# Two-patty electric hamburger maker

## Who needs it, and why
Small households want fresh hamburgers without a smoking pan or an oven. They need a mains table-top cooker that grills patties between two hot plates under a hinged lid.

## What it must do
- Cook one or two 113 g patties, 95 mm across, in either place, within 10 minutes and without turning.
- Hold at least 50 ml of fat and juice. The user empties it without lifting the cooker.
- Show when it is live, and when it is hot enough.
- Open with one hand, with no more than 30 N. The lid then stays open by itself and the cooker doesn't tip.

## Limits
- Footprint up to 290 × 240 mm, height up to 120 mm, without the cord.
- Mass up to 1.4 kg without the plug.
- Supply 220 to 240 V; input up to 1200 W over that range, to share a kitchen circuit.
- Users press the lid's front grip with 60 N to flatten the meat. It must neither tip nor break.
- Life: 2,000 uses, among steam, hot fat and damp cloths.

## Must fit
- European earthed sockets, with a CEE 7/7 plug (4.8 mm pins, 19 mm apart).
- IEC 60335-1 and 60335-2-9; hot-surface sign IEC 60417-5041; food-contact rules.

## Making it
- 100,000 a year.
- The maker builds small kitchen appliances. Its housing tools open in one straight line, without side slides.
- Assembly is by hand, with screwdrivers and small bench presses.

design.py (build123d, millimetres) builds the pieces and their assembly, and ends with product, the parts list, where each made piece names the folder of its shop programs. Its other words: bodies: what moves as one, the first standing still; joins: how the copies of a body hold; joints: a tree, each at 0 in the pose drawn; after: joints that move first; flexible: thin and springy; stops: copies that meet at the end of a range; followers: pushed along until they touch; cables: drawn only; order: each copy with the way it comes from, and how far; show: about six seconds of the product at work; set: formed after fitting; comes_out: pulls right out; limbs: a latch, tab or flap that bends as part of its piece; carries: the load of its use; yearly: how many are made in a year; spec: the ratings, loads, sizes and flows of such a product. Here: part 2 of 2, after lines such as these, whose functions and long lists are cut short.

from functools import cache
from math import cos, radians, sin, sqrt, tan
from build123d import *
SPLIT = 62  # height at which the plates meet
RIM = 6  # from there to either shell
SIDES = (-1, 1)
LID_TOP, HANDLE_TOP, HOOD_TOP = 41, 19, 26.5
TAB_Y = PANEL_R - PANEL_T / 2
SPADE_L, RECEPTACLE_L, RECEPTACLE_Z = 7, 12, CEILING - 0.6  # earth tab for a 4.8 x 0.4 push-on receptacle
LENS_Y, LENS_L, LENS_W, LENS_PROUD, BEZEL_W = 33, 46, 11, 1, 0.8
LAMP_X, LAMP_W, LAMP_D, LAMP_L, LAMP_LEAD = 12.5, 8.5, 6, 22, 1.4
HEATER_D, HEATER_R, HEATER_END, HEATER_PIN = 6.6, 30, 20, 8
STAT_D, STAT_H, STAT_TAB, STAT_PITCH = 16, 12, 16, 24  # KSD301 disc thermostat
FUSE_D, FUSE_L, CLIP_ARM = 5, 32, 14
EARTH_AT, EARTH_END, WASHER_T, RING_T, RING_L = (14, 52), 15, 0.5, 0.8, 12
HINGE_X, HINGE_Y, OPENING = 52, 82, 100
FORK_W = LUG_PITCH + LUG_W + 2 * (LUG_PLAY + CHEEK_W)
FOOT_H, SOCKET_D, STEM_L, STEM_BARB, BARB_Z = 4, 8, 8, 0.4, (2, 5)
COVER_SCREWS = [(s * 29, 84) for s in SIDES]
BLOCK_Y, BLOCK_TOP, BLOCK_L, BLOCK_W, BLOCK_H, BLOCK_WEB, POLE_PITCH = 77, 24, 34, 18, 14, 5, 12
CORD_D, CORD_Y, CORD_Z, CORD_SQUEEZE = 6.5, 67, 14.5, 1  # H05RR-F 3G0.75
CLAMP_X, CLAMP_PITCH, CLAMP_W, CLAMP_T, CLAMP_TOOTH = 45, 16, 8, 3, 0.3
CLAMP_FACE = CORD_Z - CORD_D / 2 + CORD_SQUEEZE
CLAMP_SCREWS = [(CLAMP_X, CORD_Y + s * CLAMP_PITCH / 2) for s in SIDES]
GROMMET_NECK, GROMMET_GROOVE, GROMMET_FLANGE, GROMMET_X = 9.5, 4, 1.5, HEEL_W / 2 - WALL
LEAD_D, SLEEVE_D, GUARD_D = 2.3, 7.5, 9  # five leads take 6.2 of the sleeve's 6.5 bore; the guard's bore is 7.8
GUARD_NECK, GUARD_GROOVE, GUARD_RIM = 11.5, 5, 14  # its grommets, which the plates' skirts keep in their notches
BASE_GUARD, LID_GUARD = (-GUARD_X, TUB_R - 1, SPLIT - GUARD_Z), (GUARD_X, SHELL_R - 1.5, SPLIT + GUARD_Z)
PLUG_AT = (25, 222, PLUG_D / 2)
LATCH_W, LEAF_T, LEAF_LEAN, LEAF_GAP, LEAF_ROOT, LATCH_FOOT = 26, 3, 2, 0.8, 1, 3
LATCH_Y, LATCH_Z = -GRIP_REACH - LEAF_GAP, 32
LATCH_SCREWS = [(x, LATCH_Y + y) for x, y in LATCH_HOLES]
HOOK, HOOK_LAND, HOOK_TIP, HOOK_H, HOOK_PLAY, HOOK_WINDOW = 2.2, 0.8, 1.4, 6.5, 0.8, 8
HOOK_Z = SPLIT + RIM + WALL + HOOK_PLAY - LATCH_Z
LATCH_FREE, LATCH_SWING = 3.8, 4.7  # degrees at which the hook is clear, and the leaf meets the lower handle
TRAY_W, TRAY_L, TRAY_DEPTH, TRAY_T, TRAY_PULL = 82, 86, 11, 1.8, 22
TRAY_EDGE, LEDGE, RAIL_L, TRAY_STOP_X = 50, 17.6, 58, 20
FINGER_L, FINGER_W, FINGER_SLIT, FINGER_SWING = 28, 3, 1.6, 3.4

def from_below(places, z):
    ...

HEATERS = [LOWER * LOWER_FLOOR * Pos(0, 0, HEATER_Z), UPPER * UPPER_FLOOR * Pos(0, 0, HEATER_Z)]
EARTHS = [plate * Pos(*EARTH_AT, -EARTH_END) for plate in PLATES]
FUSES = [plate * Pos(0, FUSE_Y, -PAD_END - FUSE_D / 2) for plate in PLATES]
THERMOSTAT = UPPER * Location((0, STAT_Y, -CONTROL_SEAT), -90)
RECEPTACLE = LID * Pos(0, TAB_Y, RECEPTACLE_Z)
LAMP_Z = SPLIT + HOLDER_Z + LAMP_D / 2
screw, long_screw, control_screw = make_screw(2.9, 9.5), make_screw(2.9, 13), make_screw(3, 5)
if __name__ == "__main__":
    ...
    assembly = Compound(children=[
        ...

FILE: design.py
        *[at * long_screw for at in from_below(CLAMP_SCREWS, CLAMP_FACE - CLAMP_T)],  # Clamp screw
        *[at * screw for at in from_below(COVER_SCREWS, FOOT_H)],  # Screw
        *[at * long_screw for at in from_below(LATCH_SCREWS, LATCH_Z - LATCH_FOOT)],  # Latch screw
    ])

def cable(finish, *points, d=LEAD_D):
    """A lead through points; those above the split move with the lid."""
    points = [Vector(p) for p in points]
    steps = [(b - a).normalized() for a, b in zip(points, points[1:])]
    ways = [(a + b).normalized() for a, b in zip(steps[:1] + steps, steps + steps[-1:])]
    return {"d": d, "finish": finish,
            "through": [["lid" if p.Z > SPLIT + RIM else "base", list(p), list(way)] for p, way in zip(points, ways)]}


def guard_run(reach, dx=0, dz=0):
    """The wire guard's way from so far inside the base, in a bow behind the hinge axis, to as far inside the lid.
    68 mm of it lie between the grommets."""
    way = ((0, -reach, 0, 0), (0, 0, 0, 0), (0, GUARD_SEAT, 0, 0), (1, 9, 1, 20), (7, 18, 7, 55))  # across, back, up, turn
    base, lid = ([Vector(at) + (-s * (x + dx * cos(radians(turn))), y - dx * sin(radians(turn)), dz - s * z) for x, y, z, turn in way]
                 for s, at in zip(SIDES, (BASE_GUARD, LID_GUARD)))
    return [*base, *lid[::-1]]


def guard_lead(i):
    """One of the five places in the guard's sleeve, in a ring from the bow's inner side."""
    r, turn = LEAD_D / 2 / sin(radians(36)), radians(72 * i)
    return guard_run(SLEEVE_END, r * cos(turn), r * sin(turn))


def names(piece, first, last):
    return [f"{piece}-{i}" for i in range(first, last + 1)]


def put(copies, way, travel=40):
    return {"put": [copies] if isinstance(copies, str) else copies, "from": way, "travel": travel}


def grill_steps(i, way):
    """What both plates carry on their backs."""
    pieces = ("Heater", "Thermal fuse", "Fuse clip", "Control screw", "Toothed washer", "Earth ring", "Earth screw")
    return [put(f"{piece}-{i}", way) for piece in pieces]


# Terminals
CORD_END = (CLAMP_X - 8, CORD_Y, CORD_Z)
GUARD_SEAT = GUARD_GROOVE / 2 + GROMMET_FLANGE
GUARD_END, SLEEVE_END = GUARD_SEAT + 1.5, GUARD_SEAT + 6  # from the middle of a grommet
POLE_Z = BLOCK_TOP - BLOCK_H / 2
EARTH_OUT, EARTH_IN, NEUTRAL_OUT, NEUTRAL_IN, LIVE_OUT, LIVE_IN = (
    (i * POLE_PITCH, BLOCK_Y + s * (BLOCK_W / 2 - 4), POLE_Z) for i in (-1, 0, 1) for s in SIDES)
LOWER_FUSE_OUT, LOWER_FUSE_IN, UPPER_FUSE_IN, UPPER_FUSE_OUT = ((at * Pos(s * FUSE_L / 2, 0)).position for at in FUSES for s in SIDES)
STAT_IN, STAT_OUT = ((THERMOSTAT * Pos(s * STAT_TAB, 0, -STAT_H)).position for s in SIDES)
LOWER_NEUTRAL, LOWER_LIVE, UPPER_LIVE, UPPER_NEUTRAL = (
    (at * Pos(s * HEATER_PIN, HEATER_R)).position for at in HEATERS for s in SIDES)
LOWER_EARTH, UPPER_EARTH = ((at * Pos(-RING_L, 0, -WASHER_T - RING_T)).position for at in EARTHS)
RED_NEUTRAL, RED_LIVE, GREEN_LIVE, GREEN_SWITCHED = (
    (s * LAMP_X + t * LAMP_LEAD, LENS_Y + LAMP_L / 2 + 4, LAMP_Z) for s in SIDES for t in SIDES)
PANEL_EARTH = (RECEPTACLE * Pos(0, 0, 2 - RECEPTACLE_L)).position
BROWN, BLUE, WHITE, GREEN = "brown silicone", "blue silicone", "white silicone", "green silicone"
ABOVE, BELOW = [0, 0, 1], [0, 0, -1]

product = {
    "name": "Twin electric hamburger maker",
    "yearly": 100000,
    "pieces": {
        # The shells are a mineral-filled phenolic for 200 C at the posts
        "Base shell": {"folder": "base_shell", "material": "bakelite", "finish": "black plastic"},
        "Lid shell": {"folder": "lid_shell", "material": "bakelite", "finish": "black plastic"},
        "Handle cover": {"folder": "handle_cover", "material": "bakelite", "finish": "black plastic"},
        "Terminal cover": {"folder": "terminal_cover", "material": "bakelite", "finish": "black plastic"},
        # The plates are coated with PTFE on the cooking side, not painted
        "Lower plate": {"folder": "lower_plate", "material": "aluminium A380", "finish": "dark grey paint", "set": True},
        "Upper plate": {"folder": "upper_plate", "material": "aluminium A380", "finish": "dark grey paint", "set": True},
        "Top panel": {"folder": "top_panel", "material": "stainless steel 430", "finish": "brushed stainless steel", "set": True},
        "Red lens": {"folder": "lens", "material": "PC", "finish": "#a8140c translucent plastic"},
        "Green lens": {"folder": "lens", "material": "PC", "finish": "#087a55 translucent plastic"},
        "Lamp holder": {"folder": "lamp_holder", "material": "PBT-GF30 V0", "finish": "white plastic"},
        "Heat shield": {"folder": "heat_shield", "material": "galvanised steel DX51D", "finish": "zinc steel"},
        "Fuse clip": {"folder": "fuse_clip", "material": "stainless spring steel 301", "finish": "stainless steel", "flexible": True},
        "Hinge pin": {"folder": "hinge_pin", "material": "cold-heading steel C10C", "finish": "nickel", "set": True},
        "Latch": {"folder": "latch", "material": "PA6", "finish": "black plastic"},
        "Fat tray": {"folder": "fat_tray", "material": "PBT-GF30", "finish": "black plastic"},
        "Cord clamp": {"folder": "cord_clamp", "material": "PA6-GF30 V0", "finish": "white plastic"},
        "Foot": {"folder": "foot", "material": "rubber NBR", "finish": "black rubber"},
        "Heater": {"bought": "tubular heater 230 V 500 W, 6.6 mm sheath, with silicone end seals",
                   "material": "stainless steel 304", "finish": "stainless steel", "grams": 50},
        "Thermostat": {"bought": "KSD301 ceramic disc thermostat, opens at 185 C, 250 V 10 A", "finish": "aluminium", "grams": 6},
        "Thermal fuse": {"bought": "thermal fuse 240 C, 250 V 10 A, crimped and sleeved", "finish": "white plastic", "grams": 2},
        "Power lamp": {"bought": "red neon lamp 230 V 0.2 W with series resistor, sleeved", "finish": "clear", "material": "glass", "grams": 1},
        "Ready lamp": {"bought": "green neon lamp 230 V 0.2 W with series resistor, sleeved", "finish": "clear", "material": "glass", "grams": 1},
        "Terminal block": {"bought": "porcelain terminal block, 3 poles, 250 V 10 A", "finish": "white plastic", "material": "ceramic", "grams": 18},
        "Plug": {"bought": "CEE 7/7 mains plug 250 V 16 A, moulded on cord H05RR-F 3G0.75", "finish": "black plastic", "grams": 45},
        "Grommet": {"bought": "silicone grommet, bore 6, neck 9.5 x 4", "material": "silicone", "finish": "black rubber"},
        "Guard grommet": {"bought": "silicone grommet, bore 8.5, neck 11.5 x 5", "material": "silicone", "finish": "black rubber"},
        "Drain seal": {"bought": "O-ring 13 x 2.5, food-grade silicone", "material": "silicone", "finish": "red rubber"},
        "Earth ring": {"bought": "ring terminal DIN 46234 4-2.5", "finish": "brass", "grams": 0.6},
        "Earth receptacle": {"bought": "push-on receptacle clip for a 4.8 x 0.4 tab, nickel-plated steel", "finish": "nickel", "grams": 0.5},
        "Toothed washer": {"bought": "toothed lock washer DIN 6797 A4.3", "finish": "zinc steel", "grams": 0.2},
        "Earth screw": {"bought": "ISO7045 M4x8"},
        # The tapping screws have a cutting slot at the point (type BT), for the brittle phenolic
        "Lid screw": {"bought": "TAPPING 3.5x32", "material": "stainless steel 304", "finish": "stainless steel"},
        "Base screw": {"bought": "TAPPING 3.5x13"},
        "Control screw": {"bought": "ISO7045 M3x5"},
        "Clamp screw": {"bought": "TAPPING 2.9x13"},
        "Latch screw": {"bought": "TAPPING 2.9x13"},
        "Block screw": {"bought": "TAPPING 2.9x13"},
        "Screw": {"bought": "TAPPING 2.9x9.5"},
    },
    "bodies": {
        "base": ["Base shell-1"],
        "lid": ["Upper plate-1", "Lid shell-1", "Top panel-1", "Red lens-1", "Green lens-1", "Power lamp-1", "Ready lamp-1",
                "Lamp holder-1", "Handle cover-1", "Heater-2", "Heat shield-2", "Toothed washer-2", "Earth ring-2",
                "Earth screw-2", "Earth receptacle-1", "Thermostat-1", "Thermal fuse-2", "Fuse clip-2", "Guard grommet-2",
                *names("Control screw", 2, 4), *names("Lid screw", 1, 4), *names("Screw", 1, 3)],
        "tray": ["Fat tray-1"],
    },
    "joins": [
        ["Lower plate-1", "Heater-1", "stake"],
        ["Upper plate-1", "Heater-2", "stake"],
        ["Top panel-1", "Lid shell-1", "stake"],  # five tabs are bent over, not upset
        ["Earth receptacle-1", "Top panel-1", "clamp"],
        *[[pin, "Lower plate-1", "stake"] for pin in names("Hinge pin", 1, 2)],
        *[[foot, "Base shell-1", "press"] for foot in names("Foot", 1, 6)],
    ],
    "joints": [
        {"name": "lid", "type": "hinge", "on": "base", "moves": "lid", "at": [0, HINGE_Y, SPLIT], "axis": [-1, 0, 0],
         "range": [0, OPENING], "after": {"latch": LATCH_FREE}},
        {"name": "tray", "type": "slide", "on": "base", "moves": "tray", "at": [0, -RAIL_L / 2, LEDGE], "axis": [0, -1, 0],
         "range": [0, RAIL_L + 4], "comes_out": True},
    ],

    "limbs": [  # leaf and fingers bend along their length, not about a pivot
        {"name": "latch", "of": "Latch-1", "box": [[-LATCH_W, -10, LEAF_ROOT], [LATCH_W, 1, HOOK_Z + HOOK_H + 1]],
         "at": [0, LATCH_Y - LEAF_T / 2, LATCH_Z + LEAF_ROOT], "axis": [-1, 0, 0], "range": [0, LATCH_SWING]},
        *[{"name": name, "of": "Fat tray-1", "at": [s * (TRAY_EDGE - FINGER_W / 2), 1 - FINGER_L, LEDGE + TRAY_T / 2],
           "box": [[s * TRAY_EDGE - FINGER_W - 0.5, 1 - FINGER_L, -1], [s * TRAY_EDGE + FINGER_W + 0.5, 1, TRAY_T + 1]],
           "axis": [0, 0, s], "range": [0, FINGER_SWING]} for name, s in zip(("left detent", "right detent"), SIDES)],
    ],
    "followers": [{"joint": name, "between": [name, "Base shell-1"], "toward": -1} for name in ("left detent", "right detent")],
    "stops": [
        {"joint": "lid", "at": 0, "between": ["Upper plate-1", "Lower plate-1"]},
        {"joint": "lid", "at": OPENING, "between": ["Upper plate-1", "Lower plate-1"]},
        {"joint": "tray", "at": 0, "between": ["Fat tray-1", "Base shell-1"]},
        {"joint": "latch", "at": LATCH_SWING, "between": ["latch", "Base shell-1"]},
    ],
    "cables": [
        # Mains cord
        cable("black rubber", CORD_END, (56, CORD_Y, CORD_Z), (63, CORD_Y, CORD_Z), (79, 78, 12), (87, 102, 5),
              (88.5, 130, 3.3), (86, 165, 3.3), (80, 198, 5), (62, 219, 13), (36, *PLUG_AT[1:]), PLUG_AT, d=CORD_D),
        # Its cores end in the block; earth has a loop, so that it is the last to go taut
        cable("brown rubber", CORD_END, (24, 71, 16), (19, 86, 17), (15, 90, 17), (12, 87, 17), LIVE_IN),
        cable("blue rubber", CORD_END, (25, 72, 13), (20, 87, 13), (13, 93, 14), (3, 92, 17), (0, 87, 17), NEUTRAL_IN),
        cable("green rubber", CORD_END, (27, 72, 10), (22, 88, 9), (12, 92, 9), (-12, 92, 9), (-20, 88, 10), (-22, 76, 10), (-33, 68, 10),
              (-41, 72, 14), (-33, 76, 18), (-22, 79, 18), (-20, 88, 17), (-15, 91, 17), (-12, 87, 17), EARTH_IN),
        # All other leads are glass-braided silicone, crimped or spot-welded on; earth is green and yellow
        cable(GREEN, EARTH_OUT, (-12, 66, 17), (-7, 57, 16), (-5, 52.5, 20), (-5, 52.5, 30), (-4, 52, 43), LOWER_EARTH),
        cable(BLUE, NEUTRAL_OUT, (0, 66, 17), (0, 57, 16), (0, 52.5, 20), (0, 52.5, 30), (-2, 49, 40), (-7, 39, 45), LOWER_NEUTRAL),
        cable(BROWN, LIVE_OUT, (12, 66, 17), (7, 57, 16), (5, 52.5, 20), (5, 52.5, 30), (5, 48, 40), (8, 38, 42), (16, 24, 42),
              (25, 16, 45), (25, 9, 47), (21, 6, 47), LOWER_FUSE_IN),
        cable("stainless steel", *guard_run(GUARD_END), d=GUARD_D),
        # Its end coils are wound wider and anchor it behind the grommets
        *[cable("stainless steel", Vector(at) - (0, GUARD_SEAT, 0), Vector(at) - (0, GUARD_END, 0), d=GUARD_NECK)
          for at in (BASE_GUARD, LID_GUARD)],
        # A silicone-coated glass sleeve lines it and stands out at both ends, as the leads' second insulation
        cable(WHITE, *guard_run(SLEEVE_END), d=SLEEVE_D),
        # Through the sleeve: live from fuse to fuse, switched live back to the lower heater, neutral, earth,
        # and live from the block to the red lamp, ahead of the fuses
        cable(BROWN, LOWER_FUSE_OUT, (-21, 6, 47), (-25, 9, 47), (-25, 16, 45), (-16, 24, 42), (-15, 36, 42), (-20, 49, 44),
              *guard_lead(3), (19, 50, 79), (15, 36, 82), (17, 24, 82), (25, 16, 79), (25, 9, 77), (21, 6, 77), UPPER_FUSE_IN),
        cable(WHITE, LOWER_LIVE, (3, 39, 49), (-14, 47, 47), *guard_lead(4), (16, 52, 76), (10, 41, 76), UPPER_LIVE),
        cable(BLUE, LOWER_NEUTRAL, (-10, 39, 50), (-19, 48, 49), *guard_lead(2), (16, 52, 82), (2, 42, 79), UPPER_NEUTRAL),
        cable(GREEN, LOWER_EARTH, (-5, 51, 48), (-14, 51, 49), *guard_lead(1), (14, 56, 80), (5, 53, 78), UPPER_EARTH),
        cable(BROWN, LIVE_OUT, (12, 66, 17), (11, 61, 15), (5, 58, 11), (-5, 57, 11), (-8, 54, 14.5), (-8, 52.5, 20), (-8, 52.5, 30),
              (-8.5, 51, 38), (-13, 50.5, 44.5), *guard_lead(0), (13, 53, 77.5), (8, 51.5, 82), (6, 56, 88), (-2, 59, 90.5),
              (-8, 58, 92), (-11, 54, 94), RED_LIVE),
        # From the upper fuse through the thermostat to the upper heater
        cable(BROWN, UPPER_FUSE_OUT, (-21, 6, 77), (-25, 2, 78), (-22, -3, 81), (-15, -2, 84), (-10, 4, 90), STAT_IN),
        cable(WHITE, STAT_OUT, (6, -26, 91), (11, -21, 90), (12, -10, 87), (11, 2, 83), (10, 14, 82), (9, 24, 80), UPPER_LIVE),
        # Red lamp across the supply, green across the thermostat; earth to the panel's straight tab
        cable(BROWN, STAT_IN, (4, 12, 91), (17, 15, 91), (23, 22, 91), (23, 47, 91), (17, 57, 92), (11, 55, 94), GREEN_LIVE),
        cable(BLUE, UPPER_NEUTRAL, (-6, 42, 82), (-7, 49, 85), (-13, 52, 90), (-14, 51, 94), RED_NEUTRAL),
        cable(WHITE, UPPER_LIVE, (7, 41, 82), (10, 49, 85), (15, 53, 92), GREEN_SWITCHED),
        cable(GREEN, UPPER_EARTH, (1, 57, 76), (-2, 61, 81), (0, 54, 82), (0, TAB_Y, 84), PANEL_EARTH),
    ],
    "order": [
        # The lid is wired and shut first; its five leads hang out through the guard
        {"group": "upper grill", "steps": [
            {"put": ["Upper plate-1"]}, *grill_steps(2, ABOVE), put("Thermostat-1", ABOVE), put(names("Control screw", 3, 4), ABOVE)]},
        {"group": "lower grill", "steps": [{"put": ["Lower plate-1"]}, *grill_steps(1, BELOW)]},
        {"group": "base", "steps": [
            {"put": ["Base shell-1"]}, put("Latch-1", BELOW, 80), put(names("Latch screw", 1, 2), BELOW, 60),
            put(["Drain seal-1", "Guard grommet-1"], ABOVE)]},
        {"put": ["Lid shell-1"]}, put("Red lens-1", ABOVE), put("Green lens-1", ABOVE), put("Top panel-1", ABOVE),
        put(["Power lamp-1", "Ready lamp-1", "Earth receptacle-1"], BELOW), put("Lamp holder-1", BELOW), put("Handle cover-1", BELOW),
        put(names("Screw", 1, 3), BELOW), put(["Guard grommet-2", "Heat shield-2"], BELOW), put("@upper grill", BELOW),
        put(names("Lid screw", 1, 4), BELOW, 50),
        # The pins go in from between the hinges, so that a straight punch reaches their tails from outside
        put("@lower grill", BELOW),
        *[{"put": [pin], "path": [[-s * (FORK_W + 4), 0, 0], [0, 0, -50]]} for pin, s in zip(names("Hinge pin", 1, 2), SIDES)],
        # With the lid on its back, the leads are joined to the lower grill; the shield goes over the spout onto the posts, then the base
        put("Heat shield-1", BELOW), put("@base", BELOW, 60), put(names("Base screw", 1, 4), BELOW, 60),
        put("Plug-1", ABOVE), put(["Terminal block-1", "Grommet-1"], BELOW),
        put("Cord clamp-1", BELOW), put([*names("Block screw", 1, 2), *names("Clamp screw", 1, 2)], BELOW),
        put("Terminal cover-1", BELOW), put(names("Screw", 4, 5), BELOW),
        put(names("Foot", 1, 6), BELOW), put("Fat tray-1", [0, -1, 0], 130),
    ],
    "show": [
        {"light": True, "seconds": 0.8},
        {"move": {"latch": LATCH_FREE}, "seconds": 0.4},
        {"move": {"lid": OPENING}, "seconds": 1.6},
        {"move": {"tray": 45}, "seconds": 0.8},
        {"move": {"tray": 0}, "seconds": 0.8},
        {"move": {"lid": 0}, "seconds": 1.6},
        {"move": {"latch": 0}, "seconds": 0.3},
    ],
    "carries": [{"on": ["Lid shell-1"], "newtons": 60}],  # a hand that presses the patties flat
    "spec": {"volts": 230, "watts": 1000, "size": [260, None, 104.4], "grams": 1400, "hot": {"Heater-1": 260, "Heater-2": 260},
             "loads": [{"on": "Lid shell-1", "newtons": 60, "way": BELOW, "at": [0, LATCH_Y, SPLIT + HANDLE_TOP]}]},
}
